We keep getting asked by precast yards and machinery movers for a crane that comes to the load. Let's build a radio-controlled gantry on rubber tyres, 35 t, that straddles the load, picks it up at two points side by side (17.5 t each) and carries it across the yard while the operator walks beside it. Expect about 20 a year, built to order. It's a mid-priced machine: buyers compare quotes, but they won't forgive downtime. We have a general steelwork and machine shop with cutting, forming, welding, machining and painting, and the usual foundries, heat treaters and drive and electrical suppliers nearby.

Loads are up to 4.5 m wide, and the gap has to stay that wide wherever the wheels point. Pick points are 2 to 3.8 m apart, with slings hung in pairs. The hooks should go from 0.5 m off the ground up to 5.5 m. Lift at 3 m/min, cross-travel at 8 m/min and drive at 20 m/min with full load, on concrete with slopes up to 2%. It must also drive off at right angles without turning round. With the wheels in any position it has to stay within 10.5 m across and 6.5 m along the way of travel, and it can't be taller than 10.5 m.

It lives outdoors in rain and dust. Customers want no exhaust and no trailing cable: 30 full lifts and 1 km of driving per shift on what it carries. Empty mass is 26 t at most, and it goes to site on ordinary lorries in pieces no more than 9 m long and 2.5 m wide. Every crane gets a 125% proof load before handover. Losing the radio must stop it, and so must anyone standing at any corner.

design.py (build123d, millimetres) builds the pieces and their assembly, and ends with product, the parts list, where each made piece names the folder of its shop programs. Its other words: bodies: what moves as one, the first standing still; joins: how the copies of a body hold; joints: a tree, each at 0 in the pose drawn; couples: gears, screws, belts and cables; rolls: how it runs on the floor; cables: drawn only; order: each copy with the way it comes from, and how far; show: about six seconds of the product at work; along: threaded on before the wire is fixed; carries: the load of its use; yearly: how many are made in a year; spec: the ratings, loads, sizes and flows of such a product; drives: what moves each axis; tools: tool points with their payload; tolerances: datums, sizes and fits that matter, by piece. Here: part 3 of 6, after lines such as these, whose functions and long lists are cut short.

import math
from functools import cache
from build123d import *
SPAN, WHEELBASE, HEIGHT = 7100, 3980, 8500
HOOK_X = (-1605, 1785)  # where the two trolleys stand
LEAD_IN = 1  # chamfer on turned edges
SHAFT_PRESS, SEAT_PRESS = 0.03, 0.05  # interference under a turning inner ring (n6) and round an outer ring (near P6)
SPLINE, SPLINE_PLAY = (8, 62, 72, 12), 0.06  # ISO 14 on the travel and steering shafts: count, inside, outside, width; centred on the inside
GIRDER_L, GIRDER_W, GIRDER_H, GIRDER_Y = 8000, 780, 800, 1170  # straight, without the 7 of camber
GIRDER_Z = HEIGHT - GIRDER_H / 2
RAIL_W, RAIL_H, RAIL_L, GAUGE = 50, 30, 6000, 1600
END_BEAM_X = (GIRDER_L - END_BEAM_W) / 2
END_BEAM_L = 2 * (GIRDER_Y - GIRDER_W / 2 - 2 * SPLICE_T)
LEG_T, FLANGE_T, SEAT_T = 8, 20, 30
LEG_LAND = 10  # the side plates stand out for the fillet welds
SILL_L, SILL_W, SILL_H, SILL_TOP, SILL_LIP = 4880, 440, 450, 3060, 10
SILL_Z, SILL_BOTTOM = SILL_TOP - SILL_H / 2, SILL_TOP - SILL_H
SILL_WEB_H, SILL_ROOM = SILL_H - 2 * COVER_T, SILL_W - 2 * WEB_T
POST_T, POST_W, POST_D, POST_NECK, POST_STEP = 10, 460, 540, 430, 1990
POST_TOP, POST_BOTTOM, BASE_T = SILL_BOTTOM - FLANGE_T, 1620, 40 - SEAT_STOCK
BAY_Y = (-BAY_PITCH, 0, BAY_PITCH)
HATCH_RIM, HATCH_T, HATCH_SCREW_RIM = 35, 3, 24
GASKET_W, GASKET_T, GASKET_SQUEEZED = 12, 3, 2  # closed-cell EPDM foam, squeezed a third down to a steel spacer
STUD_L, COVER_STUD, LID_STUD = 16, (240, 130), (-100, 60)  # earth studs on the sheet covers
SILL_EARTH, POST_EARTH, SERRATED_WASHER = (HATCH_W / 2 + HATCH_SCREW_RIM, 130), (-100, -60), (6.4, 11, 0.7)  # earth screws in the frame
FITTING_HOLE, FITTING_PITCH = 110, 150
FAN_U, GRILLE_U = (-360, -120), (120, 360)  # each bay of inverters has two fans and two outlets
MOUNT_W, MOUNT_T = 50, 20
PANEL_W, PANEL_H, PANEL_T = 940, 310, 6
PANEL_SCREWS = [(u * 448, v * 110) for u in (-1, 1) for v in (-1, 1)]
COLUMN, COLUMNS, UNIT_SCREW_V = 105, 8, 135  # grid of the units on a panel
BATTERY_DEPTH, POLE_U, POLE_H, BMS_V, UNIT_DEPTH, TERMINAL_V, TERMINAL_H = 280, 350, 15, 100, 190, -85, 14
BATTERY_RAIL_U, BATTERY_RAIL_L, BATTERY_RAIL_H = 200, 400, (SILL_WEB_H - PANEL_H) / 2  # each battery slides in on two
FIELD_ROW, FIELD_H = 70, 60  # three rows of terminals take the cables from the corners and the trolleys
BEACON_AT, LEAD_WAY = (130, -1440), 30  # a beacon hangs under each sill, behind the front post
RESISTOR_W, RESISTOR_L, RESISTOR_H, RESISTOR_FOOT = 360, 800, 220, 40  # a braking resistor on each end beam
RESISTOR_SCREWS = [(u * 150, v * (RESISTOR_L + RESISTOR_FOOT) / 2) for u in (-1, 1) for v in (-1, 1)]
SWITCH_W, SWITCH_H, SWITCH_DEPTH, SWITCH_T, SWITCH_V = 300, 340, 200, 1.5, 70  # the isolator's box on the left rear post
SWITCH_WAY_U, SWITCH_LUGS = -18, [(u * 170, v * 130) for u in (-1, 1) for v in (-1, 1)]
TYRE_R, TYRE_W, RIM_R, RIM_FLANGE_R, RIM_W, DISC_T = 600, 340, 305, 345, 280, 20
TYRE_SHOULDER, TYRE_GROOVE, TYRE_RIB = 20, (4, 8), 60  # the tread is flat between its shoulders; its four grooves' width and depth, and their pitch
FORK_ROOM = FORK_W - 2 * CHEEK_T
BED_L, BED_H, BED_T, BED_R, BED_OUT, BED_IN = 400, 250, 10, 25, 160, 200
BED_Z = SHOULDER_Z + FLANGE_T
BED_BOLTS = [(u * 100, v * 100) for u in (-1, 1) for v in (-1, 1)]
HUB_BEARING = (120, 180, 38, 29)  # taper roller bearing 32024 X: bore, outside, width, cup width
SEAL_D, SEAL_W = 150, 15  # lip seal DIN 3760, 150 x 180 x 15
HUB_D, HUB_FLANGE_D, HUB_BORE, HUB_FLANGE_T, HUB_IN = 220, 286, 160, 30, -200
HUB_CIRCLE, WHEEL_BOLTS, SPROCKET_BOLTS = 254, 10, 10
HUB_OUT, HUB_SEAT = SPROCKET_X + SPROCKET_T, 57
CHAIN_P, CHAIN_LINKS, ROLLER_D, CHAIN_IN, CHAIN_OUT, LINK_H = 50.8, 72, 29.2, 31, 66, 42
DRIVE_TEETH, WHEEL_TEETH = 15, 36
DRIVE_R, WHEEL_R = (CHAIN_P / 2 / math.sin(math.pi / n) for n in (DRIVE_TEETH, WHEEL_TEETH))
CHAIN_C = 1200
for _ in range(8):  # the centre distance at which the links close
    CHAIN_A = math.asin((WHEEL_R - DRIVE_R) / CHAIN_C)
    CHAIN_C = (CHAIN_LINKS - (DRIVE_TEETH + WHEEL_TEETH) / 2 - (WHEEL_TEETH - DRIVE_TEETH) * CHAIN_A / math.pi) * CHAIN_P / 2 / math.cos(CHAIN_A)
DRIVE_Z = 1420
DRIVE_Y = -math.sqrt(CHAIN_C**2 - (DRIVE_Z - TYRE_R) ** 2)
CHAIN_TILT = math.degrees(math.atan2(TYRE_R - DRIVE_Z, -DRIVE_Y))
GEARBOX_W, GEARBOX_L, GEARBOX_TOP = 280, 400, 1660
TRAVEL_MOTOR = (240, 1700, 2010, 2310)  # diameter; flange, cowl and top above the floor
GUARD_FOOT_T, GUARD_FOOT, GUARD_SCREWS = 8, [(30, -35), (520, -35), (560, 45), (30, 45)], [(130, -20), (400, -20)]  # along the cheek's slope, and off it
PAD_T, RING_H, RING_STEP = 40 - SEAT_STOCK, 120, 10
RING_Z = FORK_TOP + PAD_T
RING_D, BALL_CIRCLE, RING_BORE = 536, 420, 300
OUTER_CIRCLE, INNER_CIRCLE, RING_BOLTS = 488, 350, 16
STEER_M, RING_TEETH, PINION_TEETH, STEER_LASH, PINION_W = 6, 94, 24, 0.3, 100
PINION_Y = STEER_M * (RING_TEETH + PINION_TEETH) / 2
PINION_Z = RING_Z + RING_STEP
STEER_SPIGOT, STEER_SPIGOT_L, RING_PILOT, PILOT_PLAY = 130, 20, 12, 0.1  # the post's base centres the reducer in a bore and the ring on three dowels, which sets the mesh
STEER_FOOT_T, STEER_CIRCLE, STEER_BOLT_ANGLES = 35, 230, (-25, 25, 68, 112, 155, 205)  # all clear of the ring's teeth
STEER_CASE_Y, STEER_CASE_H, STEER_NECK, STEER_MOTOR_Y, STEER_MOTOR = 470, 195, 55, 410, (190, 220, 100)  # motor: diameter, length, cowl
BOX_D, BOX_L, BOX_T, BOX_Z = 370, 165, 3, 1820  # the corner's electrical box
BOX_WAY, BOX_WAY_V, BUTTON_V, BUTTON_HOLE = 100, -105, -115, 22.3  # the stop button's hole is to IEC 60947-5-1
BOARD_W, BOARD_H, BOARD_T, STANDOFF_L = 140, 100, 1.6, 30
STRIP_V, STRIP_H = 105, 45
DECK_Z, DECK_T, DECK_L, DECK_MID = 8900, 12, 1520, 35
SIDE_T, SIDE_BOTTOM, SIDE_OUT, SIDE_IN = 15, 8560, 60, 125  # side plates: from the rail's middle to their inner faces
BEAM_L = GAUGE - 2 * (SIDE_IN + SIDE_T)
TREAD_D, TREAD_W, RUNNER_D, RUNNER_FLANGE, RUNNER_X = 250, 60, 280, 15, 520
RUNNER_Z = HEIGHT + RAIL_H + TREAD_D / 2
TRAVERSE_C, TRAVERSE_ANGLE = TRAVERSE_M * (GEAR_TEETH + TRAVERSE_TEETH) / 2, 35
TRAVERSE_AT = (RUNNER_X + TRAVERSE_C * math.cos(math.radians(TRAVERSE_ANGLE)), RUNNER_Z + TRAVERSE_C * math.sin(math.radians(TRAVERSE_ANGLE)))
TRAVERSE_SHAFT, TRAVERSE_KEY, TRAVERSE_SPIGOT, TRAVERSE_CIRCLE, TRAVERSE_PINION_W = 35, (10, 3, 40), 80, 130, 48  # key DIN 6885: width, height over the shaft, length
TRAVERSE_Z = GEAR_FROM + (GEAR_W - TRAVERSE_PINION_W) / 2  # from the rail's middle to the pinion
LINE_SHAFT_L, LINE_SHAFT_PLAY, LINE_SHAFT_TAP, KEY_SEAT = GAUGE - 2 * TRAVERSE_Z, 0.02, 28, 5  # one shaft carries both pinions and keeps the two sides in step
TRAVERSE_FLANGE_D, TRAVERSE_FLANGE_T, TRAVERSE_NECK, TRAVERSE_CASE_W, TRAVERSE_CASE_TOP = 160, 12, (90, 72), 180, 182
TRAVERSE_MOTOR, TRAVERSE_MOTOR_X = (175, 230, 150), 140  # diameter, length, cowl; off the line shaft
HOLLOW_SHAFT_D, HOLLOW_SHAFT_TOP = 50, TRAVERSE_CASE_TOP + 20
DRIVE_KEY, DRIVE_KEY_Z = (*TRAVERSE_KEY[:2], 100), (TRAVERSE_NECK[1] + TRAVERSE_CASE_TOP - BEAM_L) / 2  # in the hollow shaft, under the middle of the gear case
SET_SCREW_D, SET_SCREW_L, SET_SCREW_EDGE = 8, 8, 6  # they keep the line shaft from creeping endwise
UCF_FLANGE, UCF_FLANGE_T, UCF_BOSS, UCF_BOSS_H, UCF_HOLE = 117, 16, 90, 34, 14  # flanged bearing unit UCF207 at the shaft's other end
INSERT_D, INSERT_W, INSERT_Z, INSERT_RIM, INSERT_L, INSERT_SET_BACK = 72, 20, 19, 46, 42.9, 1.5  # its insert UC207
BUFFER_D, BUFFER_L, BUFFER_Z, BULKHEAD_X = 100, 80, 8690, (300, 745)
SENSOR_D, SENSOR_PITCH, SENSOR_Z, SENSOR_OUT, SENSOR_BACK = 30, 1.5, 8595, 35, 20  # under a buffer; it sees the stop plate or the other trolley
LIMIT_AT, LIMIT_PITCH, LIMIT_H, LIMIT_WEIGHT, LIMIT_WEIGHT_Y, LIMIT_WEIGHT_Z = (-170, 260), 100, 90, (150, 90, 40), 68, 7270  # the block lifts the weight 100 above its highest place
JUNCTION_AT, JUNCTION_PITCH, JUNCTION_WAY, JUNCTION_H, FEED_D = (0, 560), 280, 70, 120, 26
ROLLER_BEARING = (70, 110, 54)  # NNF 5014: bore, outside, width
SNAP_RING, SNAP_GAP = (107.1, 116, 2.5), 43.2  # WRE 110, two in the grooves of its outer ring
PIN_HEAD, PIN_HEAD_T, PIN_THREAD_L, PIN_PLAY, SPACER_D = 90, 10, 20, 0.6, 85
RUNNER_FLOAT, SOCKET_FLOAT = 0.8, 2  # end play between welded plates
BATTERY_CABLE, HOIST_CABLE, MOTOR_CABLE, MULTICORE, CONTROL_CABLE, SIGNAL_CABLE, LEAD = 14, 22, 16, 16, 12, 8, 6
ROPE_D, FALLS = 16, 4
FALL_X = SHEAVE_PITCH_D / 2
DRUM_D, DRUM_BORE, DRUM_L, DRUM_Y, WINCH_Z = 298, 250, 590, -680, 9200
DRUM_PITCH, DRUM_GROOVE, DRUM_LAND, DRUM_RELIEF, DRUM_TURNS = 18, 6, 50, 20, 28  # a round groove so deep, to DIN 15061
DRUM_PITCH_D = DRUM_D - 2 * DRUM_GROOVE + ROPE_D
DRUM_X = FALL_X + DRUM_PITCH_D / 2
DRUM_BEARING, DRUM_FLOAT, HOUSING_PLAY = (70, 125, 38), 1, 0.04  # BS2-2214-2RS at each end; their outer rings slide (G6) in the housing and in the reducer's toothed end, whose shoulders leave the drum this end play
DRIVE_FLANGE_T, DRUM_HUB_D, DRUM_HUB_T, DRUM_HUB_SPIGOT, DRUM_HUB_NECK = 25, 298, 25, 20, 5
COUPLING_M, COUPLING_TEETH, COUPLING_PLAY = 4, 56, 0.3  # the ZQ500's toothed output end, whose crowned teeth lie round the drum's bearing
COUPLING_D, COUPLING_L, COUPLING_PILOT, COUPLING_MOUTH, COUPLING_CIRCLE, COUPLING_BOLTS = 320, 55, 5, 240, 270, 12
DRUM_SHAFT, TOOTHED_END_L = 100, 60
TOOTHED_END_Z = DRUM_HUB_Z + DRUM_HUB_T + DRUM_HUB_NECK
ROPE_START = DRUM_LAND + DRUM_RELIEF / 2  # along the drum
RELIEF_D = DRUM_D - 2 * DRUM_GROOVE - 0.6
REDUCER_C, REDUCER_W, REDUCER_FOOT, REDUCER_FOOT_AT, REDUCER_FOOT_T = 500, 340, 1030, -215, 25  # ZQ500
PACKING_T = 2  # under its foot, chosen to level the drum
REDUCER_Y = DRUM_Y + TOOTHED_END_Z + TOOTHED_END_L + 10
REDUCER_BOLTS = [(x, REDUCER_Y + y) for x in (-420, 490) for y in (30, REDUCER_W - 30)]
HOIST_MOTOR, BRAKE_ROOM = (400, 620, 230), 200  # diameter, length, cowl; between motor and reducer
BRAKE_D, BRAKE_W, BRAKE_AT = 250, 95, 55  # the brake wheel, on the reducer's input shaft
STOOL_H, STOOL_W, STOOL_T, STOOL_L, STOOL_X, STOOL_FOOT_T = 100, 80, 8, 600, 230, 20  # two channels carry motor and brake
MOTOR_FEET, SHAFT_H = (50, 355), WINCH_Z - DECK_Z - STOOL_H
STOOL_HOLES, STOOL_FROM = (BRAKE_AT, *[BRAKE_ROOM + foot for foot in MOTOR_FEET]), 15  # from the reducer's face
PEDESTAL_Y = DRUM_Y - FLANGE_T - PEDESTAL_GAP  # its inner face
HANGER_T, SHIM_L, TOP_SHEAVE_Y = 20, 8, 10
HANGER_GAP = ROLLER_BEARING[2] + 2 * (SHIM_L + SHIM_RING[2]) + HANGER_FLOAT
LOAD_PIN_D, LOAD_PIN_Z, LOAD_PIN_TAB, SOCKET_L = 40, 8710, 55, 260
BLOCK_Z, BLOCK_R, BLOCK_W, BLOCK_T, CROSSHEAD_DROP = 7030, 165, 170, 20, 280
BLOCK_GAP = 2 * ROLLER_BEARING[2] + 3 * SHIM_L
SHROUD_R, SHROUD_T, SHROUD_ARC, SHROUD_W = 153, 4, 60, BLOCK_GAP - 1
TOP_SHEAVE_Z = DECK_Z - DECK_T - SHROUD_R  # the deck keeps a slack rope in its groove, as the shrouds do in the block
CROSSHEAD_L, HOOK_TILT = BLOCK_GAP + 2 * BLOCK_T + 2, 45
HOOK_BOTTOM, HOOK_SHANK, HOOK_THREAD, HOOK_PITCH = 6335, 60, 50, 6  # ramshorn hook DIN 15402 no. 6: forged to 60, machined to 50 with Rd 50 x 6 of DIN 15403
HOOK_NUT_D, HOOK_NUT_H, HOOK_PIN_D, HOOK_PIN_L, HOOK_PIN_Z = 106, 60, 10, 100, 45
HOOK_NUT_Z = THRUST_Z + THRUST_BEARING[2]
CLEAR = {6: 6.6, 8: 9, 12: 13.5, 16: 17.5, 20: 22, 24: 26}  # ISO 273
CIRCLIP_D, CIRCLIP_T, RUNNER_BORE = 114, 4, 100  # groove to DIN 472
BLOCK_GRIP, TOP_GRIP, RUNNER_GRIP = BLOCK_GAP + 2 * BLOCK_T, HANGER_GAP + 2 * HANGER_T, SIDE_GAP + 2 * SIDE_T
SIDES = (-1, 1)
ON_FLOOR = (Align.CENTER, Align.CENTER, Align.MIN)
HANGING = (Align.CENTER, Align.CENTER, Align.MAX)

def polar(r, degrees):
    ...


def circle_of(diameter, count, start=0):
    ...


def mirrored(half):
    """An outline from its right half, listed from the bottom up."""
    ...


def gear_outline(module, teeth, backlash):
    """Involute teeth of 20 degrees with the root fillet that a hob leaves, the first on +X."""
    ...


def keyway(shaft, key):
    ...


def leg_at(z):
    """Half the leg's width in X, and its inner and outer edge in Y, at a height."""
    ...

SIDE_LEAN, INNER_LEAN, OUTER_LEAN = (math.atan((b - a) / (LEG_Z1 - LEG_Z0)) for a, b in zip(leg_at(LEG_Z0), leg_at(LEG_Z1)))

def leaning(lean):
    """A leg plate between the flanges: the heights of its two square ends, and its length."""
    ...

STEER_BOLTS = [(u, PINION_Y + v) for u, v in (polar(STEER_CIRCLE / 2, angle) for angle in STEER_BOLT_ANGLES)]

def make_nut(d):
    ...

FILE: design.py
def make_grease_nipple():
    """M6 to DIN 71412 A."""
    d, deep, flats, body, bead, head = 6, 5.5, 7, 3, 6.5, 7.5
    with BuildPart() as nipple:
        Cylinder(d / 2, deep, align=HANGING)
        chamfer(nipple.edges().group_by(Axis.Z)[0], 0.6)
        with BuildSketch():
            RegularPolygon(flats / 2, 6, major_radius=False, rotation=30)
        extrude(amount=body)
        with BuildSketch(Plane.XZ.shift_origin((0, 0, body))):
            Polygon((0, 0), (d / 2, 0), (2.45, 1.4), (2.45, 2.8), (bead / 2, 3.8), (bead / 2, 4.9), (1.6, head), (0, head), align=None)
        revolve(axis=Axis.Z)
        with Locations((0, 0, body + head)):
            Cylinder(1, 1, mode=Mode.SUBTRACT)
            with Locations((0, 0, -0.9)):
                Sphere(0.9)  # the ball that closes it
        with Locations((0, 0, -deep)):
            Cylinder(1.25, deep + body, align=ON_FLOOR, mode=Mode.SUBTRACT)
    return nipple.part


def make_nylon_nut():
    """M6 to ISO 7040."""
    with BuildPart() as nut:
        add(make_nut(6))
        Cylinder(4.7, 7, align=ON_FLOOR)
        Hole(6 / 2)
    return nut.part


def make_earth_stud():
    """With the nut that holds its ring terminals."""
    with BuildPart() as stud:
        Cylinder(7.5 / 2, 1, align=ON_FLOOR)
        Cylinder(6 / 2, STUD_L, align=ON_FLOOR)
        with BuildSketch(Plane.XY.offset(6)):
            RegularPolygon(5, 6, major_radius=False)
        extrude(amount=5)
    return stud.part


def make_lock_nut(size):
    thread, d, width = size
    with BuildPart() as nut:
        with BuildSketch():
            Circle(d / 2)
            Circle(thread / 2, mode=Mode.SUBTRACT)
            with PolarLocations(d / 2, 4):
                Rectangle(d / 14, d / 12, mode=Mode.SUBTRACT)
        extrude(amount=width)
    return nut.part


def make_standoff():
    with BuildPart() as standoff:
        with BuildSketch():
            RegularPolygon(5, 6, major_radius=False)
        extrude(amount=STANDOFF_L)
        Cylinder(3, 10, align=HANGING)
        with Locations((0, 0, STANDOFF_L)):
            Cylinder(3, 14, align=HANGING, mode=Mode.SUBTRACT)
    return standoff.part


@cache
def make_ring(bore, d, width):
    with BuildPart() as ring:
        Cylinder(d / 2, width, align=ON_FLOOR)
        Hole(bore / 2)
    return ring.part


def make_circlip():
    with BuildPart() as clip:
        with BuildSketch():
            Circle((CIRCLIP_D - SEAT_PRESS) / 2)
            Circle(RUNNER_BORE / 2, mode=Mode.SUBTRACT)
            Rectangle(CIRCLIP_D, 22, align=(Align.MIN, Align.CENTER), mode=Mode.SUBTRACT)
            with Locations(*[polar((CIRCLIP_D + RUNNER_BORE) / 4 - 1, s * 16) for s in SIDES]):
                Circle(1.5, mode=Mode.SUBTRACT)  # for the pliers
        extrude(amount=CIRCLIP_T)
    return clip.part


def make_snap_ring():
    bore, d, width = SNAP_RING
    with BuildPart() as ring:
        with BuildSketch():
            Circle(d / 2)
            Circle(bore / 2, mode=Mode.SUBTRACT)
            Rectangle(d, 10, align=(Align.MIN, Align.CENTER), mode=Mode.SUBTRACT)
        extrude(amount=width)
    return ring.part


@cache
def make_outer_ring(size, spherical=False):
    bore, d, width = size
    with BuildPart() as ring:
        Cylinder(d / 2, width)
        if spherical:
            Sphere(d / 2 - (d - bore) / 8, mode=Mode.SUBTRACT)
        else:
            Hole(d / 2 - (d - bore) / 8)
            with BuildSketch(Plane.XZ):
                with Locations(*[(SNAP_RING[0] / 2, s * (SNAP_GAP + SNAP_RING[2] + 0.1) / 2) for s in SIDES]):
                    Rectangle(5, SNAP_RING[2] + 0.1, align=(Align.MIN, Align.CENTER))
            revolve(axis=Axis.Z, mode=Mode.SUBTRACT)
    return ring.part


@cache
def make_inner_ring(size, spherical=False):
    """With its rollers as one band"""
    bore, d, width = size
    with BuildPart() as ring:
        Cylinder(SPACER_D / 2, width)
        rollers = Cylinder(d / 2 - (d - bore) / 8 - 0.03, width - 6)
        if spherical:
            Sphere(rollers.radius - 0.03, mode=Mode.INTERSECT)
        Hole(bore / 2)
    return ring.part


def make_key(width, proud, length):
    with BuildPart() as key:
        with BuildSketch():
            SlotOverall(length, width)
        extrude(amount=KEY_SEAT + proud)
        chamfer(key.edges().filter_by(Plane.XY), 0.5)
    return key.part


def set_screws(end, angles):
    """Near the end of a ring on the line shaft, their tips on the shaft."""
    return [Rot(Z=angle) * Pos((TRAVERSE_SHAFT - LINE_SHAFT_PLAY) / 2 + SET_SCREW_L, 0, end - SET_SCREW_EDGE) * Rot(Y=90) for angle in angles]


INSERT_SCREWS, HOLLOW_SHAFT_SCREWS = set_screws(INSERT_L, (30, 150)), set_screws(HOLLOW_SHAFT_TOP, (90,))


def make_set_screw():
    with BuildPart() as screw:
        Cylinder(SET_SCREW_D / 2, SET_SCREW_L, align=HANGING)
        chamfer(screw.edges().sort_by(Axis.Z)[0], 1.25)
        with BuildSketch():
            RegularPolygon(SET_SCREW_D / 4, 6, major_radius=False)
        extrude(amount=-3, mode=Mode.SUBTRACT)
    return screw.part


def make_line_bearing_inner_ring():
    with BuildPart() as ring:
        add(make_ring(TRAVERSE_SHAFT, INSERT_RIM, INSERT_L))
        with Locations(*INSERT_SCREWS):
            Hole(SET_SCREW_D / 2, SET_SCREW_L + 2)  # M8
    return ring.part


def make_line_bearing_housing():
    """With the insert's outer ring, which swivels in it"""
    with BuildPart() as housing:
        with BuildSketch():
            RectangleRounded(UCF_FLANGE, UCF_FLANGE, 12.5)
        extrude(amount=UCF_FLANGE_T)
        Cylinder(UCF_BOSS / 2, UCF_BOSS_H, align=ON_FLOOR)
        fillet(housing.edges().sort_by(Axis.Z)[-1], 4)
        Hole(INSERT_D / 2)
        with Locations((0, 0, INSERT_Z)):
            Cylinder(INSERT_D / 2, INSERT_W)
        Hole(INSERT_RIM / 2 + 0.05)
        with PolarLocations(TRAVERSE_CIRCLE / 2, 4, 45):
            Hole(UCF_HOLE / 2)
    return housing.part


def make_hub_bearing_cup():
    _, d, _, cup = HUB_BEARING
    with BuildPart() as ring:
        with BuildSketch(Plane.XZ):
            Polygon((d / 2 - 12, 0), (d / 2, 0), (d / 2, cup), (d / 2 - 4, cup), align=None)
        revolve(axis=Axis.Z)
    return ring.part


def make_hub_bearing_cone():
    bore, d, width, cup = HUB_BEARING
    with BuildPart() as ring:
        with BuildSketch(Plane.XZ):
            Polygon((bore / 2, 0), (d / 2 - 12.03, 0), (d / 2 - 4.03, cup), (SEAL_D / 2, width), (bore / 2, width), align=None)
        revolve(axis=Axis.Z)
    return ring.part


def make_slewing_outer_ring():
    with BuildPart() as ring:
        with BuildSketch(Plane.XY.offset(RING_STEP + 5)):
            add(gear_outline(STEER_M, RING_TEETH, STEER_LASH))
        extrude(amount=PINION_W - 10)
        Cylinder(RING_D / 2, RING_H, align=ON_FLOOR)
        Hole(BALL_CIRCLE / 2)
        with Locations(*circle_of(OUTER_CIRCLE, RING_BOLTS, 180 / RING_BOLTS)):
            Hole(CLEAR[20] / 2)
        with Locations((0, 0, RING_H / 2)):
            Cylinder(BALL_CIRCLE / 2 + 12, 24, mode=Mode.SUBTRACT)  # the raceway
    return ring.part


def make_slewing_inner_ring():
    with BuildPart() as ring:
        with Locations((0, 0, RING_STEP)):
            Cylinder((BALL_CIRCLE - PILOT_PLAY) / 2, POST_BOTTOM - BASE_T - PINION_Z, align=ON_FLOOR)
        with Locations((0, 0, RING_H / 2)):
            Cylinder(BALL_CIRCLE / 2 + 11.95, 23.95)  # the balls as one band
        Hole(RING_BORE / 2)
        chamfer(ring.edges().group_by(Axis.Z)[-1], LEAD_IN)
        with Locations(*circle_of(INNER_CIRCLE, RING_BOLTS, 180 / RING_BOLTS)):
            Hole(CLEAR[20] / 2)
    return ring.part


# ================================================================ bought: wheels, chain and lifting gear
def make_tyre():
    w, bead, shoulder = TYRE_W / 2, RIM_W / 2 - 10, TYRE_R - TYRE_SHOULDER
    with BuildPart() as tyre:
        with BuildSketch(Plane.XZ):
            with BuildLine():
                for s in SIDES:
                    Polyline((RIM_R, 0), (RIM_R, s * bead), (RIM_FLANGE_R, s * bead))
                    TangentArc((shoulder, s * w), (RIM_FLANGE_R, s * bead), tangent=(-1, 0))
                    TangentArc((shoulder, s * w), (TYRE_R, s * (w - TYRE_SHOULDER)), tangent=(1, 0))
                Line((TYRE_R, TYRE_SHOULDER - w), (TYRE_R, w - TYRE_SHOULDER))
            make_face()
            with Locations((TYRE_R, 0)), GridLocations(0, TYRE_RIB, 1, 4):
                Rectangle(2 * TYRE_GROOVE[1], TYRE_GROOVE[0], mode=Mode.SUBTRACT)
        revolve(axis=Axis.Z)
    return tyre.part


def make_rim():
    w = RIM_W / 2
    with BuildPart() as rim:
        with BuildSketch(Plane.XZ):
            half = [(HUB_D / 2, DISC_T / 2), (RIM_R - 12, DISC_T / 2), (RIM_R - 12, w + 6), (RIM_FLANGE_R - 12, w + 10), (RIM_FLANGE_R, w + 6), (RIM_FLANGE_R, w - 10), (RIM_R, w - 10)]
            Polygon(*half, *[(r, -z) for r, z in reversed(half)], align=None)
        revolve(axis=Axis.Z)
        with PolarLocations(HUB_CIRCLE / 2, WHEEL_BOLTS):
            Hole(CLEAR[16] / 2)
        with PolarLocations(225, WHEEL_BOLTS // 2):
            Hole(32)
    return rim.part


def chain_pins():
    """Round the loop from where the upper run leaves the drive sprocket, which turns about the origin; the wheel's lies on +X."""
    a, run = math.degrees(CHAIN_A), CHAIN_C * math.cos(CHAIN_A) / CHAIN_P
    wrap = WHEEL_TEETH * (0.5 + a / 180)
    pins, wheel = [], Vector(CHAIN_C, 0)
    for s in range(CHAIN_LINKS):
        if s < run:
            pins.append(Vector(*polar(DRIVE_R, 90 + a)) + Vector(*polar(s * CHAIN_P, a)))
        elif s < run + wrap:
            pins.append(wheel + Vector(*polar(WHEEL_R, 90 + a - (s - run) * 360 / WHEEL_TEETH)))
        elif s < 2 * run + wrap:
            pins.append(wheel + Vector(*polar(WHEEL_R, -90 - a)) - Vector(*polar((s - run - wrap) * CHAIN_P, -a)))
        else:
            pins.append(Vector(*polar(DRIVE_R, -90 - a - (s - 2 * run - wrap) * 360 / DRIVE_TEETH)))
    return pins


def make_chain():
    pins = chain_pins()
    across = [(pins[(k + 1) % CHAIN_LINKS] - pins[k - 1]).normalized().rotate(Axis.Z, 90) for k in range(CHAIN_LINKS)]
    edge = lambda s: [p for k, (pin, n) in enumerate(zip(pins, across)) for p in (pin + n * s * LINK_H / 2, (pin + pins[(k + 1) % CHAIN_LINKS] + (n + across[(k + 1) % CHAIN_LINKS]) * s * LINK_H / 3) / 2)]
    with BuildPart() as chain:
        with BuildSketch(Plane.XY.offset(CHAIN_IN / 2), Plane.XY.offset(-CHAIN_OUT / 2)):  # the waisted link plates, as two bands
            Polygon(*reversed(edge(1)), align=None)
            Polygon(*reversed(edge(-1)), align=None, mode=Mode.SUBTRACT)
        extrude(amount=(CHAIN_OUT - CHAIN_IN) / 2)
        with Locations(*[pin for pin in pins if pin.length > DRIVE_R + ROLLER_D and (pin - Vector(CHAIN_C, 0)).length > WHEEL_R + ROLLER_D]):
            Cylinder(ROLLER_D / 2, CHAIN_IN)  # the rollers that sit in the teeth are left undrawn
    return chain.part


def make_rope_coil():
    """The rope that lies on the drum with the hook at the top, as closed turns over the groove's crests"""
    crest, top = DRUM_D / 2, (DRUM_PITCH_D + ROPE_D) / 2
    turns = [ROPE_START + k * DRUM_PITCH for k in range(DRUM_TURNS + 1)]
    with BuildPart() as coil:
        with BuildSketch(Plane.XZ):
            with Locations((crest, turns[0])):
                Rectangle(top - crest - ROPE_D / 2, DRUM_TURNS * DRUM_PITCH, align=(Align.MIN, Align.MIN))
            with Locations(*[(DRUM_PITCH_D / 2, z) for z in turns[1:]]):
                Circle(ROPE_D / 2)
            Rectangle(DRUM_D, 2 * DRUM_L, mode=Mode.SUBTRACT)
            with Locations(((RELIEF_D + ROPE_D) / 2, turns[0])):  # the first turn, under the clamps
                Circle(ROPE_D / 2)
        revolve(axis=Axis.Z)
    return coil.part


def make_hook():
    bowl, throat, top = 80, 40, HOOK_NUT_Z + HOOK_NUT_H - HOOK_BOTTOM
    horn = [(-160, 84, 62), (-125, 86, 62), (-90, 84, 60), (-55, 72, 54), (-20, 58, 46), (10, 44, 36), (35, 30, 26), (55, 16, 16)]  # angle round the bowl, depth, width
    with BuildPart() as hook:
        with BuildSketch(Plane.XZ):
            Polygon((0, 20), (34, 30), (44, 110), (36, 200), (HOOK_SHANK / 2, top - 170), (HOOK_THREAD / 2, top - 155), (HOOK_THREAD / 2, top), (0, top), align=None)
        revolve(axis=Axis.Z)
        with BuildPart(mode=Mode.PRIVATE) as side:
            for angle, depth, width in horn:
                u, v = polar(1, angle)
                with BuildSketch(Plane((bowl + u * (throat + depth / 2), 0, 124 + v * (throat + depth / 2)), x_dir=(u, 0, v), z_dir=(-v, 0, u))):
                    Ellipse(depth / 2, width / 2)
            loft()
            split(bisect_by=Plane.YZ.offset(2))
        with PolarLocations(0, 2):
            add(side.part)
        with Locations((0, 0, top - HOOK_NUT_H + HOOK_PIN_Z)):
            Cylinder(HOOK_PIN_D / 2, 2 * HOOK_NUT_D, rotation=(0, 90, 0), mode=Mode.SUBTRACT)
    return hook.part


LATCH_PIVOT, LATCH_W = (53, 220), 24  # the flaps' hinges, from the hook's axis and bottom; the flaps' width


def make_hook_latch():
    """A collar clamped on the hook's shank, with a lug and a hinge pin for each flap"""
    (x, middle), r, lug = LATCH_PIVOT, 44, 5
    z0, z1 = middle - 15, middle + 15
    shank = lambda z: 36 - (36 - HOOK_SHANK / 2) * (z - 200) / (HOOK_NUT_Z + HOOK_NUT_H - HOOK_BOTTOM - 370) - SHAFT_PRESS / 2  # the hook's taper
    with BuildPart() as latch:
        with BuildSketch(Plane.XZ):
            Polygon((shank(z0), z0), (r, z0), (r, z1), (shank(z1), z1), align=None)
        revolve(axis=Axis.Z)
        with Locations((0, r + 4, middle)):
            Box(28, 20, z1 - z0)
            Box(4, 30, 2 * (z1 - z0), mode=Mode.SUBTRACT)
        with Locations((0, r + 7, middle)):
            Cylinder(4, 44, rotation=(0, 90, 0))  # clamp screw
        with Locations(*[(s * (x - 3.5), s * (LATCH_W + lug) / 2, middle) for s in SIDES]):
            Box(23, lug, 16)
        with Locations(*[(s * x, 0, middle) for s in SIDES]):
            Cylinder(4, LATCH_W + lug, rotation=(90, 0, 0))
    return latch.part


def make_latch_flap():
    """About its hinge, Z, with +X away from the shank and +Y up; drawn closed, inside the horn's tip"""
    end = Vector(106, 145) - Vector(*LATCH_PIVOT)
    off = end.normalized().rotate(Axis.Z, 90) * 2
    with BuildPart() as flap:
        with BuildSketch():
            Polygon(-off, end - off, end + off, off, align=None)
            Circle(8)
            Circle(4.05, mode=Mode.SUBTRACT)
        extrude(amount=LATCH_W / 2, both=True)
    return flap.part


def make_spring_pin():
    with BuildPart() as pin:
        Cylinder(HOOK_PIN_D / 2, HOOK_PIN_L)
        Hole(HOOK_PIN_D / 2 - 2)
    return pin.part


def make_wedge_socket():
    with BuildPart() as socket:
        with BuildSketch():
            Circle(42)
            Polygon(*mirrored([(22, -SOCKET_L), (45, -90), (30, 0)]), align=None)
        extrude(amount=(HANGER_GAP - SOCKET_FLOAT) / 2, both=True)
        Hole((LOAD_PIN_D + PIN_PLAY) / 2)
    return socket.part


def make_load_pin():
    with BuildPart() as pin:
        Cylinder(LOAD_PIN_D / 2, TOP_GRIP, align=HANGING)
        Cylinder(LOAD_PIN_D / 2 + 8, 30, align=ON_FLOOR)
        Box(30, LOAD_PIN_TAB + 15, 6, align=(Align.CENTER, Align.MIN, Align.MIN))
        with Locations((0, LOAD_PIN_TAB)):
            Hole(CLEAR[8] / 2)
    return pin.part


def make_buffer():
    with BuildPart() as buffer:
        Cone(BUFFER_D / 2, BUFFER_D / 2 - 8, BUFFER_L, align=ON_FLOOR)
        fillet(buffer.edges().sort_by(Axis.Z)[-1], 12)
        Cylinder(6, SIDE_T, align=HANGING)
    return buffer.part


# ================================================================ bought: drives
def make_finned_motor(d, length, cowl=0, box=1):
    """A motor on its flange at z = 0, the terminal box toward +Y (or -Y)."""
    with BuildPart() as motor:
        with BuildSketch():
            Circle(0.43 * d)
            with PolarLocations(0.45 * d, 20):
                Rectangle(0.09 * d, 0.035 * d)
        extrude(amount=length)
        Cylinder(d / 2, d / 16, align=ON_FLOOR)
        with Locations((0, box * 0.52 * d, 0.55 * length)):
            Box(0.5 * d, 0.3 * d, 0.5 * d)
        if cowl:
            with Locations((0, 0, length)):
                add(make_cowl(d, cowl))
    return motor.part


def make_cowl(d, length):
    """Covers the brake, the encoder and the fan."""
    with BuildPart() as cowl:
        Cylinder(d / 2, length, align=ON_FLOOR)
        fillet(cowl.edges().sort_by(Axis.Z)[-1], d / 14)
        with Locations((0, 0, length)):
            Hole(0.36 * d, 4)
    return cowl.part


def make_splined_shaft(seat, collar):
    """A reducer's output, tapped M20: the spline runs from a collar at z = 0, which reaches back into the case."""
    count, inside, outside, width = SPLINE
    with BuildPart() as shaft:
        with BuildSketch():
            with PolarLocations(0, count):
                Rectangle(outside, width, align=(Align.MIN, Align.CENTER))
            Circle(outside / 2, mode=Mode.INTERSECT)
            Circle((inside - SPLINE_PLAY) / 2)
        extrude(amount=seat)
        Cylinder(outside / 2 + 10, collar, align=HANGING)
        with Locations((0, 0, seat)):
            Hole(20 / 2, 50)
    return shaft.part


def coupling_outline(play=0):
    """The drum coupling's teeth, with straight flanks and no crowning"""
    pitch, slope = COUPLING_M * COUPLING_TEETH / 2, math.tan(math.radians(20))
    flank = [(pitch + h * COUPLING_M + 2 * play, (math.pi / 4 - h * slope) * COUPLING_M + play / 2) for h in (-1.25, 1)]
    tooth = [Vector(r, -half) for r, half in flank] + [Vector(r, half) for r, half in reversed(flank)]
    with BuildSketch(mode=Mode.PRIVATE) as outline:
        Polygon(*[corner.rotate(Axis.Z, 360 * k / COUPLING_TEETH) for k in range(COUPLING_TEETH) for corner in tooth], align=None)
    return outline.sketch_local


def make_hoist_output_shaft():
    """Forged in one with its toothed end, whose face lies at z = 0 and whose bore takes the drum's bearing."""
    _, d, width = DRUM_BEARING
    with BuildPart() as shaft:
        extrude(coupling_outline(), amount=width)
        Cylinder(d / 2 + 35, TOOTHED_END_L, align=ON_FLOOR)
        with Locations((0, 0, TOOTHED_END_L)):
            Cylinder(COUPLING_MOUTH / 2 - 1, TOOTHED_END_L - width - 6, align=HANGING)  # closes the sleeve's mouth, with its seal
            Cylinder(DRUM_SHAFT / 2, 200, align=ON_FLOOR)
        Cylinder((d + HOUSING_PLAY) / 2, width, align=ON_FLOOR, mode=Mode.SUBTRACT)
        Cylinder(d / 2 - 6, width + 4, align=ON_FLOOR, mode=Mode.SUBTRACT)
        chamfer(shaft.edges().filter_by(GeomType.CIRCLE).sort_by(Axis.Z)[0], LEAD_IN)
    return shaft.part


def make_drum_coupling():
    """The sleeve, which stands on the drum's hub at z = 0."""
    with BuildPart() as sleeve:
        with Locations((0, 0, COUPLING_L)):
            Cylinder(COUPLING_D / 2, COUPLING_L + COUPLING_PILOT, align=HANGING)
            Cylinder(COUPLING_MOUTH / 2, 10, align=HANGING, mode=Mode.SUBTRACT)
        Cylinder(DRUM_HUB_D / 2, COUPLING_PILOT, align=HANGING, mode=Mode.SUBTRACT)
        extrude(coupling_outline(COUPLING_PLAY), amount=COUPLING_L, mode=Mode.SUBTRACT)
        with PolarLocations(COUPLING_CIRCLE / 2, COUPLING_BOLTS):
            Hole(CLEAR[16] / 2)
    return sleeve.part


def make_stool_foot(width):
    """Of the hoist's motor or brake, from stool to stool; +X is up."""
    with BuildPart() as foot:
        with BuildSketch():
            half = [(STOOL_X + 30, 0), (STOOL_X + 30, STOOL_FOOT_T), (STOOL_X - 40, STOOL_FOOT_T), (STOOL_X - 60, 3 * STOOL_FOOT_T)]
            Polygon(*[(v - SHAFT_H, -u) for u, v in mirrored(half)], align=None)
        extrude(amount=width / 2, both=True)
        with Locations(*[(-SHAFT_H, s * STOOL_X) for s in SIDES]):
            Cylinder(CLEAR[16] / 2, 3 * STOOL_FOOT_T, rotation=(0, 90, 0), mode=Mode.SUBTRACT)
    return foot.part


def make_hoist_motor():
    d, length, cowl = HOIST_MOTOR
    body, foot = make_finned_motor(d, length - cowl, cowl), make_stool_foot(60)
    with BuildPart() as motor:
        add(body)
        with Locations(*[(0, 0, z) for z in MOTOR_FEET]):
            add(foot)
    return motor.part


def make_hoist_brake():
    """Two shoes on the coupling's reducer half; Z runs from the reducer's face to the motor's, +X is up."""
    r, foot = BRAKE_D / 2, make_stool_foot(70)
    with BuildPart() as brake:
        Cylinder(25, BRAKE_ROOM, align=ON_FLOOR)
        with Locations((0, 0, BRAKE_AT)):
            add(foot)
            Cylinder(r, BRAKE_W)
            Cylinder(85, BRAKE_W, align=ON_FLOOR)  # the motor's half, with its rubber bushes
            with GridLocations(0, 2 * r, 1, 2):
                Box(r, 40, BRAKE_W - 10)  # shoes
            with Locations((15, 0)), GridLocations(0, 2 * r + 60, 1, 2):
                Box(2 * r + 90, 30, 60)  # levers
            with Locations((r + 35, 0)):
                Cylinder(22, 2 * r + 60, rotation=(90, 0, 0))  # spring
            with Locations((r + 65, r / 2)):
                Cylinder(55, r, rotation=(90, 0, 0))  # release magnet
    return brake.part


def make_travel_reducer():
    """Helical-bevel unit about its output axis, X; it can take its shaft on either side."""
    foot, top = BED_Z + BED_H - DRIVE_Z, GEARBOX_TOP - DRIVE_Z
    y = GEARBOX_L / 2
    with BuildPart() as case:
        with BuildSketch(Plane.YZ):
            Polygon(*mirrored([(y, foot), (y, top - 150), (y - 40, top - 100), (y - 40, top)]), align=None)
        extrude(amount=GEARBOX_W / 2 - 8, both=True)
        Cylinder(115, GEARBOX_W, rotation=(0, 90, 0))
        with Locations((0, 0, top)):
            Cylinder(80, TRAVEL_MOTOR[1] - GEARBOX_TOP, align=ON_FLOOR)
        Cylinder(SPLINE[2] / 2 + 10.05, GEARBOX_W, rotation=(0, 90, 0), mode=Mode.SUBTRACT)
        with Locations(*[(u, v, foot) for u, v in BED_BOLTS]):
            Cylinder(20 / 2, 45, align=ON_FLOOR, mode=Mode.SUBTRACT)
    return case.part

def make_steering_reducer():
    """About its output axis, standing on z = 0."""
    y = STEER_CASE_Y - PINION_Y
    with BuildPart() as case:
        with BuildSketch():
            RectangleRounded(270, 240, 30)
            with Locations((0, y)):
                Circle(200)
        extrude(amount=STEER_FOOT_T)
        with BuildSketch():
            with Locations((0, y / 2)):
                SlotCenterToCenter(y, 250, rotation=90)
        extrude(amount=STEER_CASE_H)
        fillet(case.edges().group_by(Axis.Z)[-1], 25)
        with Locations((0, STEER_MOTOR_Y - PINION_Y, STEER_CASE_H)):
            Cylinder(75, STEER_NECK, align=ON_FLOOR)
        Cylinder(STEER_SPIGOT / 2, STEER_SPIGOT_L, align=HANGING)
        chamfer(case.edges().sort_by(Axis.Z)[0], LEAD_IN)
        Cylinder(SPLINE[2] / 2 + 10.05, 240, mode=Mode.SUBTRACT)
        with Locations(*[(u, v - PINION_Y) for u, v in STEER_BOLTS]):
            Cylinder(20 / 2, STEER_FOOT_T - 2, align=ON_FLOOR, mode=Mode.SUBTRACT)
    return case.part


def make_hoist_reducer():
    """Two-stage spur unit about its output axis, Z; the face toward the drum is z = 0, the feet are at -Y."""
    foot, flange = DECK_Z + PACKING_T - WINCH_Z, 60
    with BuildPart() as case:
        with BuildSketch(Plane.XY.offset(flange)):
            with BuildLine():
                Polyline((270, 0), (270, foot), (-REDUCER_C - 170, foot), (-REDUCER_C - 170, 0))
                ThreePointArc((-REDUCER_C - 170, 0), (-REDUCER_C - 130, 110), (-REDUCER_C - 30, 168))
                Line((-REDUCER_C - 30, 168), polar(270, 100))
                ThreePointArc(polar(270, 100), polar(270, 50), (270, 0))
            make_face()
        extrude(amount=REDUCER_W - 2 * flange)
        with Locations((REDUCER_FOOT_AT, foot, 0)):
            Box(REDUCER_FOOT, REDUCER_FOOT_T, REDUCER_W, align=(Align.CENTER, Align.MIN, Align.MIN))
        with Locations((-REDUCER_C / 2 + 50, 0, REDUCER_W / 2)):
            Box(REDUCER_C + 500, 36, REDUCER_W - flange)  # the case's parting flange
        for x, r in ((0, 115), (-300, 80), (-REDUCER_C, 80)):
            with Locations((x, 0, 0)):
                Cylinder(r, REDUCER_W, align=ON_FLOOR)
        with Locations((0, 0, REDUCER_W)):
            Cylinder(60, 120, align=ON_FLOOR)  # rotary limit switch
        Cylinder(DRUM_SHAFT / 2 + 0.05, 200, align=ON_FLOOR, mode=Mode.SUBTRACT)
        with Locations(*[(x - DRUM_X, foot, y - REDUCER_Y) for x, y in REDUCER_BOLTS]):
            Cylinder(CLEAR[20] / 2, 60, rotation=(90, 0, 0), mode=Mode.SUBTRACT)
    return case.part.mirror(Plane.YZ)


def make_traverse_gearmotor():
    """Parallel-shaft unit on its flange at z = 0, about its hollow output shaft; the motor lies toward +X."""
    (d, length, cowl), (neck, neck_l) = TRAVERSE_MOTOR, TRAVERSE_NECK
    with BuildPart() as case:
        Cylinder(TRAVERSE_FLANGE_D / 2, TRAVERSE_FLANGE_T, align=ON_FLOOR)
        Cylinder(neck / 2, neck_l, align=ON_FLOOR)
        Cylinder(TRAVERSE_SPIGOT / 2, 10, align=HANGING)
        chamfer(case.edges().sort_by(Axis.Z)[0], LEAD_IN)
        with BuildSketch(Plane.XY.offset(neck_l)):
            with Locations((TRAVERSE_MOTOR_X / 2, 0)):
                SlotCenterToCenter(TRAVERSE_MOTOR_X, TRAVERSE_CASE_W)
        extrude(amount=TRAVERSE_CASE_TOP - neck_l)
        with Locations((TRAVERSE_MOTOR_X, 0, TRAVERSE_CASE_TOP)):
            add(make_finned_motor(d, length, cowl, box=-1))
        Hole(HOLLOW_SHAFT_D / 2 + 0.05)
        with PolarLocations(TRAVERSE_CIRCLE / 2, 4, 45):
            Cylinder(CLEAR[12] / 2, TRAVERSE_FLANGE_T, align=ON_FLOOR, mode=Mode.SUBTRACT)
    return case.part


def make_traverse_output_shaft():
    """Hollow, with a keyway right through and a set screw."""
    with BuildPart() as shaft:
        with Locations((0, 0, HOLLOW_SHAFT_TOP)):
            Cylinder(HOLLOW_SHAFT_D / 2, HOLLOW_SHAFT_TOP - INSERT_SET_BACK, align=HANGING)
        Hole(TRAVERSE_SHAFT / 2)
        extrude(keyway(TRAVERSE_SHAFT, DRIVE_KEY), amount=HOLLOW_SHAFT_TOP, mode=Mode.SUBTRACT)
        with Locations(*HOLLOW_SHAFT_SCREWS):
            Hole(SET_SCREW_D / 2, SET_SCREW_L + 2)  # M8
    return shaft.part


# ================================================================ bought: electrics
@cache
def make_panel_unit(columns, depth):
    """An inverter or a control unit in book form, so many columns wide."""
    w = columns * COLUMN - 5
    with BuildPart() as unit:
        Box(w, 2 * UNIT_SCREW_V + 20, 4, align=ON_FLOOR)
        Box(w, 2 * UNIT_SCREW_V - 30, depth, align=ON_FLOOR)
        with Locations((0, 60, depth)):
            Box(60, 70, 6, align=ON_FLOOR)  # display and keys
        with Locations((0, TERMINAL_V, depth)):
            Box(w - 20, 30, TERMINAL_H, align=ON_FLOOR)  # plug-in terminals
        with GridLocations(COLUMN, 2 * UNIT_SCREW_V, columns, 2):
            Hole(CLEAR[6] / 2)
    return unit.part


def make_battery():
    with BuildPart() as battery:
        Box(PANEL_W, PANEL_H, PANEL_T)
        Box(COLUMNS * COLUMN, PANEL_H - 10, BATTERY_DEPTH, align=ON_FLOOR)
        with Locations((0, 0, BATTERY_DEPTH)), GridLocations(2 * POLE_U, 0, 2, 1):
            Cylinder(20, POLE_H, align=ON_FLOOR)  # keyed power sockets
        with Locations((0, BMS_V, BATTERY_DEPTH)):
            Box(50, 20, POLE_H, align=ON_FLOOR)  # the BMS's bus, in and out
        with GridLocations(2 * BATTERY_RAIL_U, 0, 2, 1):
            Box(40, PANEL_H / 2, BATTERY_DEPTH, align=(Align.CENTER, Align.MAX, Align.MIN))  # skids
            with Locations((0, 0, BATTERY_DEPTH)):  # handles
                Box(16, 130, 32, align=ON_FLOOR)
                Box(16, 106, 22, align=ON_FLOOR, mode=Mode.SUBTRACT)
        with Locations(*PANEL_SCREWS):
            Hole(CLEAR[12] / 2)
    return battery.part


def make_fitting(out, back=0, round_body=False, aerial=0, slats=0):
    """A unit on a foot with two screws: it stands out in front, and reaches back through its hole."""
    with BuildPart() as unit:
        with BuildSketch():  # the gasket that it is sold with is drawn as part of the foot
            RectangleRounded(FITTING_PITCH + 24, 130, 10)
        extrude(amount=4)
        if round_body:
            Cylinder(55, out, align=ON_FLOOR)
            fillet(unit.edges().sort_by(Axis.Z)[-1], 15)
        else:
            Box(120, 120, out, align=ON_FLOOR)
        if back:
            Cylinder(FITTING_HOLE / 2 - 1, back, align=HANGING)
        if aerial:
            with Locations((0, 60 + aerial / 2, out / 2)):
                Cylinder(6, aerial, rotation=(90, 0, 0))
        if slats:
            with Locations((0, 0, out)), GridLocations(0, 100 / slats, 1, slats):
                Box(100, 10, 16, mode=Mode.SUBTRACT)
        with GridLocations(FITTING_PITCH, 0, 2, 1):
            Hole(CLEAR[6] / 2)
    return unit.part


def make_junction_box():
    with BuildPart() as box:
        Box(JUNCTION_PITCH + 30, 120, 4, align=ON_FLOOR)
        Box(JUNCTION_PITCH - 40, 160, JUNCTION_H, align=ON_FLOOR)
        with GridLocations(JUNCTION_PITCH, 0, 2, 1):
            Hole(CLEAR[6] / 2)
    return box.part


def make_field_terminals():
    w = 2 * COLUMN - 5
    with BuildPart() as unit:
        Box(w, 2 * UNIT_SCREW_V + 20, 4, align=ON_FLOOR)
        with GridLocations(0, FIELD_ROW, 1, 3):
            Box(w - 10, 50, FIELD_H, align=ON_FLOOR)
        with GridLocations(COLUMN, 2 * UNIT_SCREW_V, 2, 2):
            Hole(CLEAR[6] / 2)
    return unit.part


SWITCH_SEATS = [Plane((SWITCH_W / 2, s * SWITCH_V, SWITCH_DEPTH / 2), x_dir=(0, 0, 1), z_dir=(1, 0, 0)).location for s in SIDES]  # inlet, isolator
SWITCH_NUTS, RIVET_NUT_L = [seat * Pos(u, v) for seat in SWITCH_SEATS for u, v in circle_of(FITTING_PITCH, 2)], 12


def make_switch_box():
    """Its back lies on z = 0, and its +X wall, which faces out of the portal, takes the fittings."""
    with BuildPart() as box:
        Box(SWITCH_W, SWITCH_H, SWITCH_DEPTH, align=ON_FLOOR)
        with Locations(*[(0, v) for _, v in SWITCH_LUGS[:2]]):
            Box(SWITCH_W + 70, 30, 4, align=ON_FLOOR)
        with Locations((0, 0, SWITCH_DEPTH)):
            Box(SWITCH_W - 10, SWITCH_H - 10, SWITCH_T, align=ON_FLOOR)  # door
            with Locations((SWITCH_W / 2 - 30, 0)):
                Cylinder(14, 8, align=ON_FLOOR)  # lock
            with Locations((8 - SWITCH_W / 2, 0, 4)), GridLocations(0, SWITCH_H - 100, 1, 2):
                Cylinder(5, 50, rotation=(90, 0, 0))  # hinges
        with Locations((0, 0, SWITCH_T)):
            Box(SWITCH_W - 2 * SWITCH_T, SWITCH_H - 2 * SWITCH_T, SWITCH_DEPTH - 2 * SWITCH_T, align=ON_FLOOR, mode=Mode.SUBTRACT)
        with Locations((SWITCH_WAY_U, 0)):
            Hole(BOX_WAY / 2, 2 * SWITCH_T)
        with Locations(*SWITCH_SEATS):
            Hole(FITTING_HOLE / 2, 2 * SWITCH_T)
        with Locations(*SWITCH_NUTS):  # rivet nuts M6
            Cylinder(5, RIVET_NUT_L, align=HANGING)
            Hole(6 / 2, RIVET_NUT_L)
        with Locations(*SWITCH_LUGS):
            Hole(CLEAR[8] / 2)
    return box.part


def make_braking_resistor():
    with BuildPart() as resistor:
        with Locations((0, 0, RESISTOR_FOOT)):
            Box(RESISTOR_W, RESISTOR_L, RESISTOR_H - RESISTOR_FOOT, align=ON_FLOOR)
        with GridLocations(0, RESISTOR_L - 4, 1, 2):  # feet
            Box(RESISTOR_W, 4, RESISTOR_FOOT, align=ON_FLOOR)
            Box(RESISTOR_W, 2 * RESISTOR_FOOT, 4, align=ON_FLOOR)
        Box(100, 100, RESISTOR_FOOT, align=ON_FLOOR)  # terminal box, sealed over the cable's hole
        with Locations((0, 0, (RESISTOR_H + RESISTOR_FOOT) / 2)), GridLocations(RESISTOR_W, RESISTOR_L / 9, 2, 8):
            Box(20, 50, RESISTOR_H / 2, mode=Mode.SUBTRACT)  # louvres
        with Locations(*RESISTOR_SCREWS):
            Hole(CLEAR[8] / 2)
    return resistor.part


def make_distance_sensor():
    with BuildPart() as sensor:
        with BuildSketch():
            RegularPolygon(18, 6, major_radius=False)
        extrude(amount=5)
        Cylinder(SENSOR_D / 2, SENSOR_OUT, align=ON_FLOOR)
        Cylinder(SENSOR_D / 2, SENSOR_BACK, align=HANGING)
    return sensor.part


def make_limit_switch():
    with BuildPart() as switch:
        Box(40, LIMIT_PITCH + 20, 4, align=ON_FLOOR)
        Box(50, LIMIT_PITCH - 30, LIMIT_H, align=ON_FLOOR)
        with GridLocations(0, LIMIT_PITCH, 1, 2):
            Hole(CLEAR[6] / 2)
    return switch.part


def make_limit_weight():
    """Hangs round the rope's dead fall, and holds the limit switch closed by its cord, which is drawn taut with it"""
    length, width, height = LIMIT_WEIGHT
    eye, lever = (12 - width / 2, 0, height), (LIMIT_AT[0] + FALL_X, LIMIT_AT[1] - LIMIT_WEIGHT_Y, DECK_Z - DECK_T - LIMIT_H - LIMIT_WEIGHT_Z)
    with BuildPart() as weight:
        with BuildSketch():
            SlotOverall(length, width, rotation=90)
            SlotOverall(length - 50, width - 50, rotation=90, mode=Mode.SUBTRACT)
        extrude(amount=height)
        with BuildSketch(Plane(eye), Plane(lever)):
            Circle(LEAD / 3)
        loft()
    return weight.part


def make_terminal_strip():
    with BuildPart() as strip:
        Box(FITTING_PITCH + 16, 35, 3.5, align=ON_FLOOR)
        with GridLocations(10, 0, 12, 1):
            Box(9.5, 50, STRIP_H, align=ON_FLOOR)
        with GridLocations(FITTING_PITCH, 0, 2, 1):
            Hole(CLEAR[6] / 2)
    return strip.part


def make_stop_button():
    with BuildPart() as button:
        Cylinder(15, 12, align=ON_FLOOR)
        with Locations((0, 0, 12)):
            Cylinder(20, 18, align=ON_FLOOR)
        fillet(button.edges().sort_by(Axis.Z)[-1], 6)
        Cylinder(11, 45, align=HANGING)  # M22, with its contact blocks
    return button.part


def make_gland(thread_d, wall, cable_d):
    flats = round(1.38 * thread_d)
    with BuildPart() as gland:
        with BuildSketch():
            RegularPolygon(flats / 2, 6, major_radius=False)
        extrude(amount=8)
        Cylinder(flats / 2 - 1, thread_d + 4, align=ON_FLOOR)
        Cylinder(thread_d / 2, wall, align=HANGING)
        Hole(cable_d / 2 + 0.5)
    return gland.part


# ================================================================ where the copies lie
X, Y, Z = Vector(1, 0, 0), Vector(0, 1, 0), Vector(0, 0, 1)
FLIP = Rot(180, 0, 0)


def lay(at, u, v=Z):
    """A plate's place: its U and V along these ways."""
    return Location(Plane(origin=at, x_dir=u, z_dir=Vector(u).cross(Vector(v))))


def aim(at, way, x_dir=None):
    """A round piece's place: its Z along this way."""
    return Location(Plane(origin=at, z_dir=way, x_dir=x_dir))


def each(units, *places):
    return [unit * place for unit in units for place in places]


def spots(points, z=0, turn=Rot()):
    return [Pos(u, v, z) * turn for u, v in points]


def outboard(places):
    """At each corner, places that depend on which way is outboard."""
    return [corner * place for corner, (s, _) in zip(CORNERS, QUARTERS) for place in places(s)]


def leg_side(s):
    z0 = leaning(SIDE_LEAN)[0]
    return lay((s * (leg_at(z0)[0] - LEG_T / 2 / math.cos(SIDE_LEAN)), 0, z0), Y, (s * math.sin(SIDE_LEAN), 0, math.cos(SIDE_LEAN)))


def leg_face(edge, lean):
    z0 = leaning(lean)[0]
    inset = (LEG_LAND + LEG_T / 2 / math.cos(lean)) * (1 if edge == 1 else -1)
    return lay((0, leg_at(z0)[edge] + inset, z0), X, (0, math.sin(lean), math.cos(lean)))


QUARTERS = [(sx, sy) for sx in SIDES for sy in SIDES]  # left front, left rear, right front, right rear
CORNERS = [Pos(sx * SPAN / 2, sy * WHEELBASE / 2) for sx, sy in QUARTERS]
LEGS = [Pos(sx * SPAN / 2, 0) * Rot(0, 0, 90 - 90 * sy) for sx, sy in QUARTERS]
SILLS = [Pos(s * SPAN / 2, 0) for s in SIDES]
GIRDERS = [Pos(0, s * GIRDER_Y) * Rot(0, 0, 90 + 90 * s) for s in SIDES]
END_BEAMS = [Pos(s * END_BEAM_X, 0) for s in SIDES]
BAYS = each(SILLS, *[lay((0, y, SILL_Z), Y) for y in BAY_Y])
PANEL_Z = -SILL_ROOM / 2 + MOUNT_T + PANEL_T / 2
HATCH_Z = SILL_W / 2 + GASKET_SQUEEZED + HATCH_T
PLAIN_BAYS, VENTED_BAYS = BAYS[:3] + BAYS[5:], BAYS[3:5]
FITTINGS = each(PLAIN_BAYS, Pos(0, 0, HATCH_Z))
FANS, GRILLES = (each(VENTED_BAYS, *[Pos(u, 0, HATCH_Z) for u in along]) for along in (FAN_U, GRILLE_U))
BEACONS = each(SILLS, aim((*BEACON_AT, SILL_BOTTOM), -Z, Y))
RESISTORS = each(END_BEAMS, Pos(0, 0, HEIGHT))
MANHOLES = each(GIRDERS, *[Pos(s * SPAN / 2, 0, HEIGHT) for s in SIDES])
SPLICES = [lay((sx * END_BEAM_X, sy * END_BEAM_L / 2, GIRDER_Z), X * sy) for sy, sx in QUARTERS]
INBOARD_PLATES, SWITCH_CORNER = outboard(lambda s: [lay((-s * (POST_W - POST_T) / 2, 0, BOX_Z), -Y * s)]), 1
SWITCH_BOX = INBOARD_PLATES[SWITCH_CORNER] * Pos(0, 0, POST_T / 2)
BOXES = outboard(lambda s: [lay((s * POST_W / 2, 0, BOX_Z), Y * s)])
LID_Z = BOX_L + GASKET_SQUEEZED + BOX_T
COVER_STUDS, LID_STUDS = each(BAYS, Pos(*COVER_STUD, HATCH_Z - HATCH_T) * FLIP), each(BOXES, Pos(*LID_STUD, LID_Z - BOX_T) * FLIP)
EARTH_POINTS = each(BAYS, Pos(*SILL_EARTH, SILL_ROOM / 2) * FLIP) + each(BOXES, Pos(*POST_EARTH))

# The sprockets stand with a roller of the chain in their first seat
DRIVE_PHASE = Vector(0, *polar(1, CHAIN_TILT + 90 + math.degrees(CHAIN_A)))
WHEEL_PHASE = Vector(0, *tuple((chain_pins()[CHAIN_LINKS // 3 + 4] - X * CHAIN_C).rotate(Axis.Z, CHAIN_TILT).normalized())[:2])
AXLES = outboard(lambda s: [aim((0, 0, TYRE_R), X * s, Z)])
HUBS = outboard(lambda s: [aim((0, 0, TYRE_R), X * s, WHEEL_PHASE)])
DRIVES = outboard(lambda s: [aim((s * HUB_OUT, DRIVE_Y, DRIVE_Z), X * s, DRIVE_PHASE)])
RINGS = each(CORNERS, Pos(0, 0, RING_Z))
PINIONS = each(CORNERS, aim((0, PINION_Y, PINION_Z), -Z, -Y))
CUPS = (Pos(0, 0, HUB_IN + HUB_SEAT) * FLIP, Pos(0, 0, HUB_OUT - HUB_SEAT))
chain_at = lambda x: lay((x, DRIVE_Y, DRIVE_Z), Y) * Rot(0, 0, CHAIN_TILT)
BED_SEATS = each(each(CORNERS, Pos(0, DRIVE_Y)), *spots(BED_BOLTS, BED_Z + BED_H - BED_T, FLIP))
GUARD_FOOT_X = FORK_ROOM / 2 - GUARD_FOOT_T

TROLLEYS = [Pos(x, 0) for x in HOOK_X]
MESH = Vector(*polar(1, TRAVERSE_ANGLE)).rotate(Axis.X, 90)
RUNNERS = each(TROLLEYS, *[aim((DECK_MID + sx * RUNNER_X, sy * GAUGE / 2, RUNNER_Z), -Y * sy, MESH) for sx, sy in QUARTERS])  # +Z inboard
IDLERS, GEARED = RUNNERS[0:2] + RUNNERS[4:6], RUNNERS[2:4] + RUNNERS[6:8]
TRAVERSES = each(GEARED, Pos(TRAVERSE_C, 0, TRAVERSE_Z) * FLIP)
GEARMOTORS, LINE_BEARINGS = (each(TROLLEYS, aim((DECK_MID + TRAVERSE_AT[0], s * BEAM_L / 2, TRAVERSE_AT[1]), -Y * s, -X)) for s in SIDES)
LINE_SHAFTS = each(TROLLEYS, aim((DECK_MID + TRAVERSE_AT[0], 0, TRAVERSE_AT[1]), Y, MESH))
HOLLOW_SHAFTS, INSERTS = each(LINE_SHAFTS, Pos(0, 0, -BEAM_L / 2)), each(LINE_BEARINGS, Pos(0, 0, INSERT_SET_BACK))
DRUMS = each(TROLLEYS, lay((DRUM_X, DRUM_Y, WINCH_Z), -X))
HOUSINGS = each(TROLLEYS, lay((DRUM_X, PEDESTAL_Y, WINCH_Z), X))
REDUCERS = each(TROLLEYS, lay((DRUM_X, REDUCER_Y, WINCH_Z), -X))
DRUM_BEARINGS = [place for drum, housing in zip(DRUMS, HOUSINGS) for place in (housing * Pos(0, 0, DRUM_BEARING[2] / 2), drum * Pos(0, 0, TOOTHED_END_Z + DRUM_BEARING[2] / 2))]
HOIST_INPUTS = each(TROLLEYS, aim((DRUM_X - REDUCER_C, REDUCER_Y, WINCH_Z), -Y, Z))
STOOL_BOLTS = [(DRUM_X - REDUCER_C + s * STOOL_X, REDUCER_Y - along) for s in SIDES for along in STOOL_HOLES]
LIMIT_SWITCHES = each(TROLLEYS, Pos(*LIMIT_AT, DECK_Z - DECK_T) * FLIP)
BLOCKS = each(TROLLEYS, lay((0, 0, BLOCK_Z), X))  # +Z toward the front
SHROUDS = each(BLOCKS, Pos(0, 0, (BLOCK_GAP - SHROUD_W) / 2))
TRUNNIONS = each(TROLLEYS, *[aim((0, s * CROSSHEAD_L / 2, BLOCK_Z - CROSSHEAD_DROP), Y * s) for s in SIDES])
TOPS = each(TROLLEYS, lay((0, TOP_SHEAVE_Y, TOP_SHEAVE_Z), X))
SHEAVE_Y = (ROLLER_BEARING[2] + SHIM_L) / 2
SHEAVES = [place for block, top in zip(BLOCKS, TOPS) for place in (block * Pos(0, 0, SHEAVE_Y), block * Pos(0, 0, -SHEAVE_Y), top)]
